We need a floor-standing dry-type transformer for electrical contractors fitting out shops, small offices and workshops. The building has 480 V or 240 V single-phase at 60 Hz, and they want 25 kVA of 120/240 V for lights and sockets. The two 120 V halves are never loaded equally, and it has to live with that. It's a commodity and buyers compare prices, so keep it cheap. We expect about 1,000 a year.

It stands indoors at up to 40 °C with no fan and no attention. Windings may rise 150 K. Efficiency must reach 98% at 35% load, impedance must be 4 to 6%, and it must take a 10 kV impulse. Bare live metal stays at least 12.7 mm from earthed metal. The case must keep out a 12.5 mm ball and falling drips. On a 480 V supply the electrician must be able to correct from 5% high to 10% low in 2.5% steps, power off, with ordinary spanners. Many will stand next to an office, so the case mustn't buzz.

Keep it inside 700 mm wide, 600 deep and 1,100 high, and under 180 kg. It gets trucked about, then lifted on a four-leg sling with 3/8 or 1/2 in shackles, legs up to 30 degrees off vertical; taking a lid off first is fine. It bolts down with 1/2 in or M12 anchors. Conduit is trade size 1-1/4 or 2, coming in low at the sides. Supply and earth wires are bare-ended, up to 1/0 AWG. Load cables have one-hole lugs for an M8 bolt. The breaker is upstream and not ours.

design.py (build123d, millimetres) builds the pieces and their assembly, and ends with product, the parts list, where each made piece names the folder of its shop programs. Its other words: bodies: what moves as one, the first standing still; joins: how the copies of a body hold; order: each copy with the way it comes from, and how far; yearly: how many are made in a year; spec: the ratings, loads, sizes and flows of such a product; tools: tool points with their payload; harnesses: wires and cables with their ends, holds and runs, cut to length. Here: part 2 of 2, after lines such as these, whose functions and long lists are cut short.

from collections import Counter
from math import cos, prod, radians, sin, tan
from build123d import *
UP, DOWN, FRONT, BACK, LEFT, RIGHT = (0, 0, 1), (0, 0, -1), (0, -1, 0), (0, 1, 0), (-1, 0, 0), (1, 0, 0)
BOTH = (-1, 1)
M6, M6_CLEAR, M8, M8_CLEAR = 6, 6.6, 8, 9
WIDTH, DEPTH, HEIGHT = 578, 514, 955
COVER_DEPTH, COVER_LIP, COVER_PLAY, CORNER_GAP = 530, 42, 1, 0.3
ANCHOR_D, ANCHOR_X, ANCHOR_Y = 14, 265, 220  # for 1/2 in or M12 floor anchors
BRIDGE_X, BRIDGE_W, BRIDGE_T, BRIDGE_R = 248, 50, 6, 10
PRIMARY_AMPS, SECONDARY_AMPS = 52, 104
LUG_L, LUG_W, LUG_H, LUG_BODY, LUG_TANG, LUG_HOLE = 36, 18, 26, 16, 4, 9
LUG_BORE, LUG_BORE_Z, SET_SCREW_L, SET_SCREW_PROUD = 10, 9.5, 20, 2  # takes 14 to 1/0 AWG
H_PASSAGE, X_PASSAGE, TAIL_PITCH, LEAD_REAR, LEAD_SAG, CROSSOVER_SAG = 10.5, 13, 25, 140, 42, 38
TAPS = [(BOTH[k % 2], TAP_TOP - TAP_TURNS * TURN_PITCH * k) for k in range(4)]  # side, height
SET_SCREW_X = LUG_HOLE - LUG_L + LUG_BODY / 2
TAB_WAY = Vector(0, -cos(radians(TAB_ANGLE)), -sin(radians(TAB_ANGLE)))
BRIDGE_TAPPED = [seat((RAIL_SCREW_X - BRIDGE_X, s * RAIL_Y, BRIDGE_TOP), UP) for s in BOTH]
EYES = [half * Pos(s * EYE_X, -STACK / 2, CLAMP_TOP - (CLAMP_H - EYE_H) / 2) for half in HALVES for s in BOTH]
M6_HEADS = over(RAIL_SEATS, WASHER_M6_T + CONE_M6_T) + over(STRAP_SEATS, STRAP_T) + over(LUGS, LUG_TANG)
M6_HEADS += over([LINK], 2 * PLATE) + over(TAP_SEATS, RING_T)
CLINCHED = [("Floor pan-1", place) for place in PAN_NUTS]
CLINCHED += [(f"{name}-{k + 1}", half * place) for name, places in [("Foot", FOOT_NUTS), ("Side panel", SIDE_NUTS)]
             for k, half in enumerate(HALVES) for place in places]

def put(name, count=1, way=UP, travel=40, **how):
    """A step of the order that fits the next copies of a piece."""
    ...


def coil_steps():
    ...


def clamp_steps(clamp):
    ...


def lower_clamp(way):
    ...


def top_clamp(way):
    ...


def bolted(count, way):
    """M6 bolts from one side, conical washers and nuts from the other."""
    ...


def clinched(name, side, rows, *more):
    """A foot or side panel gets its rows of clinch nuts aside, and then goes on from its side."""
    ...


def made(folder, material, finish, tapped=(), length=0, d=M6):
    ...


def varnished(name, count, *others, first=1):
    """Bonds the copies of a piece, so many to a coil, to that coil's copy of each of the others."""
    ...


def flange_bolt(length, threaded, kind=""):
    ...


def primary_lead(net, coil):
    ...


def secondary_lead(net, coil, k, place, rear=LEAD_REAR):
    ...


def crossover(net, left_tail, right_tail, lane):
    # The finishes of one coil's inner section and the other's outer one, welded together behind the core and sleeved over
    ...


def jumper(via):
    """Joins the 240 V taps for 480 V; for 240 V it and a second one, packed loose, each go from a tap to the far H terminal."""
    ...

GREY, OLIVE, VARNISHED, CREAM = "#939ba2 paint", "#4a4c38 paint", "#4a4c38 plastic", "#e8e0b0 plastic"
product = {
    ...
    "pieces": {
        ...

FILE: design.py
        "Bridge": made("bridge", "mild steel S235", GREY, BRIDGE_TAPPED, BRIDGE_T),
        "Side panel": made("side_panel", "steel DC01", GREY),
        "Vent panel": made("vent_panel", "steel DC01", GREY),
        "Cover": made("cover", "steel DC01", GREY),
        "Pad": made("pad", "rubber CR", "black rubber"),
        "Top bracket": made("top_bracket", "mild steel S235", GREY),
        "Core leg": made("core_leg", "grain-oriented electrical steel", VARNISHED),
        "Core yoke": made("core_yoke", "grain-oriented electrical steel", VARNISHED),
        "Core clamp": made("core_clamp", "mild steel S235", OLIVE),
        "Lifting eye": made("lifting_eye", "mild steel S235", OLIVE),
        "Tie sleeve": made("tie_sleeve", "filament-wound GRP", CREAM),
        "Window insulator": made("window_insulator", "aramid paper", "#8a7a66 plastic"),
        "Winding tube": made("winding_tube", "insulation winding", CREAM),
        "Secondary winding": made("secondary_winding", "aluminium winding", CREAM),
        "Duct stick": made("duct_stick", "pultruded GRP", CREAM),
        "Corner stick": made("corner_stick", "pultruded GRP", CREAM),
        "Secondary collar": made("secondary_collar", "insulation winding", CREAM),
        "Primary collar": made("primary_collar", "insulation winding", CREAM),
        "Barrier": made("barrier", "insulation winding", CREAM),
        "Primary winding": made("primary_winding", "aluminium winding", CREAM),
        "Outer wrap": made("outer_wrap", "insulation winding", "#dcc96e plastic"),
        "Tap flag": made("tap_flag", "aluminium 1350", "aluminium"),
        "Coil wedge": made("coil_wedge", "GPO-3 laminate", CREAM),
        "Coil block": made("coil_block", "pultruded GRP", CREAM),
        "Lead cleat": made("lead_cleat", "pultruded GRP", "#a3262c plastic"),
        "Terminal rail": made("terminal_rail", "pultruded GRP", "#a3262c plastic"),
        "Rail packer": made("rail_packer", "pultruded GRP", "#a3262c plastic"),
        "Secondary terminal": made("secondary_terminal", "aluminium 6101-T6", "tin"),
        "Primary terminal": made("primary_terminal", "aluminium 6101-T6", "tin"),
        "Link": made("link", "aluminium 1350", "tin"),
        "Wire lug": made("wire_lug", "aluminium 6101-T6", "tin", [Pos(SET_SCREW_X, 0, LUG_H)], LUG_H - LUG_BORE_Z, M8),
        "Earth strap": {"bought": "flat earth braid 25 mm2, 300 between holes M6, tinned pressed ends", "material": "copper", "finish": "copper", "grams": 85},
        "Set screw": {"bought": f"ISO4026 M8x{SET_SCREW_L}"},
        "Ring terminal": {"bought": "bare ring terminal 25 mm2, M6, angled", "material": "copper, tinned", "finish": "tin", "grams": 9},
        "Tie bolt": {"bought": "ISO4017 M8x150"},
        "Cleat bolt": {"bought": "ISO4017 M8x50"},
        "Pad bolt": {"bought": "ISO4017 M8x35"},
        "Terminal bolt": {"bought": "ISO4017 M8x30"},
        "Bolt M8": {"bought": "ISO4017 M8x25"},
        "Nut M8": {"bought": "ISO4032 M8"},
        "Nut M6": {"bought": "ISO4032 M6"},
        "Lock nut": {"bought": "ISO7040 M8"},
        "Clinch nut": {"bought": "CLINCH M6"},
        "Washer M6": {"bought": "large or penny washer ISO7093 M6, 18 x 1.6, zinc steel", "material": "mild steel", "finish": "zinc steel"},
        "Washer": {"bought": "large or penny washer ISO7093 M8, 24 x 2, zinc steel", "material": "mild steel", "finish": "zinc steel"},
        "Link washer": {"bought": "large or penny washer M8, 30 x 1.5, zinc steel", "material": "mild steel", "finish": "zinc steel"},
        "Conical washer M8": {"bought": "conical spring washer DIN 6796 M8", "material": "spring steel", "finish": "zinc steel"},
        "Conical washer M6": {"bought": "conical spring washer DIN 6796 M6", "material": "spring steel", "finish": "zinc steel"},
        "Screw": flange_bolt(12, 10, "serrated "),  # its teeth lock it and earth each panel through the paint; drawn smooth
        "Bolt M6": flange_bolt(20, 18),
        "Long bolt M6": flange_bolt(30, 18),
    },
    "bodies": {"transformer": []},
    "joins": [
        *[[f"{a}-{c}", f"{b}-{c}", "glue"] for c in (1, 2) for a, b in
          [("Secondary winding", "Winding tube"), ("Primary winding", "Barrier"), ("Outer wrap", "Primary winding")]],
        ["Window insulator-1", "Core yoke-1", "glue"], *[["Window insulator-2", f"Winding tube-{c}", "glue"] for c in (1, 2)],
        *varnished("Secondary collar", 2, "Winding tube", "Secondary winding"), *varnished("Primary collar", 2, "Barrier", "Primary winding"),
        *varnished("Duct stick", 4, "Secondary winding", "Barrier"), *varnished("Corner stick", 4, "Secondary winding", "Barrier"),
        *varnished("Coil wedge", 4, "Winding tube"), *varnished("Coil wedge", 4, "Core leg", first=9),
        *[[f"Coil wedge-{k + 1}", f"Coil wedge-{k + 9}", "glue"] for k in range(8)],
        *[[f"Coil block-{k + 1}", other, "glue"] for k, (clamp, ring) in enumerate([(1, 1), (1, 3), (3, 4), (3, 2)])
          for other in (f"Core clamp-{clamp}", f"Primary collar-{ring}")],
        *[[f"Core yoke-{yoke}", f"Core leg-{leg}", "glue"] for yoke in (1, 2) for leg in (1, 2)],
        # TIG welds at the tips of the tap loops, before the wrap is taped on; MIG fillets outside the eyes' legs; no beads drawn
        *[[f"Tap flag-{k + 1}", f"Primary winding-{k // len(TAPS) + 1}", "weld"] for k in range(2 * len(TAPS))],
        *[[f"Lifting eye-{k + 1}", f"Core clamp-{k // 2 + 3}", "weld"] for k in range(len(EYES))],
        *[[f"Clinch nut-{k + 1}", sheet, "press"] for k, (sheet, _) in enumerate(CLINCHED)],
    ],
    "harnesses": [
        primary_lead("H1", 0), primary_lead("H4", 1),
        # Each 120 V half has a section on either leg, so an unequal load draws evenly on both primaries and the neutral holds:
        # X1, left inner, right outer, X2; X3, left outer, right inner, X4. The flux runs up one leg and down the other, so they join finish to finish.
        secondary_lead("X1", 0, 0, 0), crossover("X1-X2", "inner finish", "outer finish", 1), secondary_lead("X2", 1, 1, 2),
        secondary_lead("X3", 0, 1, 1), crossover("X3-X4", "outer finish", "inner finish", 2),
        secondary_lead("X4", 1, 0, 3, LEAD_REAR + TAIL_PITCH),  # passes behind X2
        jumper([(-200, -204, 450), (-175, -215, 375), (-108, -218, 347), (-32, -216, 385), (10, -199, 475)]),
    ],
    "order": [
        {"group": "left coil", "steps": coil_steps()},
        {"group": "right coil", "steps": coil_steps()},
        {"group": "core", "steps": [
            put("Core yoke"), put("Core leg", 2, in_place="laced"), *clamp_steps(lower_clamp), put("Window insulator", 1, FRONT, 150), put("Coil block", 2),
            {"put": ["@left coil"], "from": UP, "travel": 360}, {"put": ["@right coil"], "from": UP, "travel": 360}, put("Coil wedge", 8, UP, 360),
            put("Window insulator", 1, UP, 120), put("Core yoke", in_place="laced"), put("Coil block", 2), *clamp_steps(top_clamp)]},
        # base, while core and coils are impregnated and baked with their contact faces masked
        put("Floor pan"), *[put("Clinch nut", 2, (0, s * TAB_WAY.Y, -TAB_WAY.Z), 10) for s in BOTH],
        *[step for s in BOTH for step in clinched("Foot", s, [(3, (-s, 0, 0))])],
        put("Bridge", 2), put("Washer", 4), put("Bolt M8", 4), put("Lock nut", 4, DOWN),
        # core on its pads
        put("Pad", 4), {"put": ["@core"], "from": UP, "travel": 100}, put("Washer", 4),
        *[put("Pad bolt", 2, path=[[0, 0, 38], [s * 60, 0, 0]]) for s in BOTH], put("Lock nut", 4, DOWN),
        # rail, terminals and lead cleat
        put("Terminal rail"), put("Washer M6", 2), put("Conical washer M6", 2), put("Bolt M6", 2),
        put("Rail packer", 6), put("Secondary terminal", 4), put("Primary terminal", 2), put("Long bolt M6", 6),
        put("Washer M6", 6, DOWN), put("Conical washer M6", 6, DOWN), put("Nut M6", 6, DOWN),
        put("Lead cleat", 1, FRONT), put("Lead cleat", 1, DOWN), put("Washer", 2, DOWN), put("Cleat bolt", 2, DOWN, 60), put("Lock nut", 2, UP, 20),
        # earth strap, earth lug and supply lugs
        put("Earth strap", path=[[35, 0, 0], [0, 400, 0]]), *bolted(1, DOWN),
        put("Bolt M6"), *[put(name, path=[[0, 0, -20], [60, 0, 0]]) for name in ("Conical washer M6", "Nut M6")],
        put("Wire lug"), put("Set screw"), *bolted(1, UP), put("Wire lug", 2, FRONT), put("Set screw", 2, FRONT), *bolted(2, FRONT),
        # links and tap jumper
        put("Link", 1, FRONT), put("Link", 1, FRONT), put("Washer", 2, FRONT), put("Link washer", 2, FRONT), put("Terminal bolt", 4, FRONT),
        put("Washer", 4, BACK), put("Conical washer M8", 4, BACK), put("Nut M8", 4, BACK), *bolted(1, FRONT),
        put("Ring terminal", 2), put("Washer M6", 2, DOWN), *bolted(2, UP),  # the rings come crimped on their jumper
        # top brackets and walls; each wall brings its pad, hung on the bolt
        put("Pad", 2), put("Top bracket", 2), put("Washer", 2), put("Pad bolt", 2), put("Lock nut", 2, DOWN, 25),
        *[step for s, way in zip(BOTH, (LEFT, RIGHT)) for step in
          (*clinched("Side panel", s, [(3, (0, s, 0)), (3, (0, -s, 0)), (2, (-s, 0, 0))],
                     put("Washer", 1, way), put("Pad bolt", 1, way), put("Pad", 1, (-s, 0, 0))), put("Screw", 3, way))],
        *[step for way in (RIGHT, LEFT) for step in (put("Washer", 1, way, 22), put("Lock nut", 1, way, 22))],
        # rear panel, front panel and cover
        *[step for s in BOTH for step in
          (put("Vent panel", 1, (0, -s, 0)), put("Screw", 6, (0, -s, 0)), put("Screw", 2, (0, s * TAB_WAY.Y, TAB_WAY.Z)))],
        put("Cover", 1, UP, 60), put("Screw", 2, LEFT), put("Screw", 2, RIGHT),
    ],
    "spec": {
        # Self-cooled, 25 kVA, in a NEMA type 2 case; as in all such units the breaker is upstream.
        # Fault current and losses are estimates, at 170 C; ka is what flows at 240 V, and half of it flows at 480 V.
        "volts": 480, "amps": PRIMARY_AMPS, "hz": 60, "watts": 25000, "ka": 2.2, "bil_kv": 10, "watts_lost": 880, "cooling": "AN", "ip": 21,
        "grams": 156000, "size": [596, COVER_DEPTH, HEIGHT],
        "mates": [*[[f"Terminal bolt-{k}", "stud M8"] for k in (1, 2, 3, 4)], ["Ring terminal-1", "lug M6"], [f"Bolt M6-{len(M6_HEADS)}", "stud M6"],
                  *[[f"Wire lug-{k}", "wire 14 to 1/0 AWG"] for k in (1, 2, 3)], *[[f"Foot-{k}", f"holes {2 * ANCHOR_Y}"] for k in (1, 2)]],
        "swap": {"pull": UP, "grip": "Lifting eye-1", "release": "floor anchors", "live": False, "tools": True},  # cover off, four cables within 30 degrees of plumb
    },
}
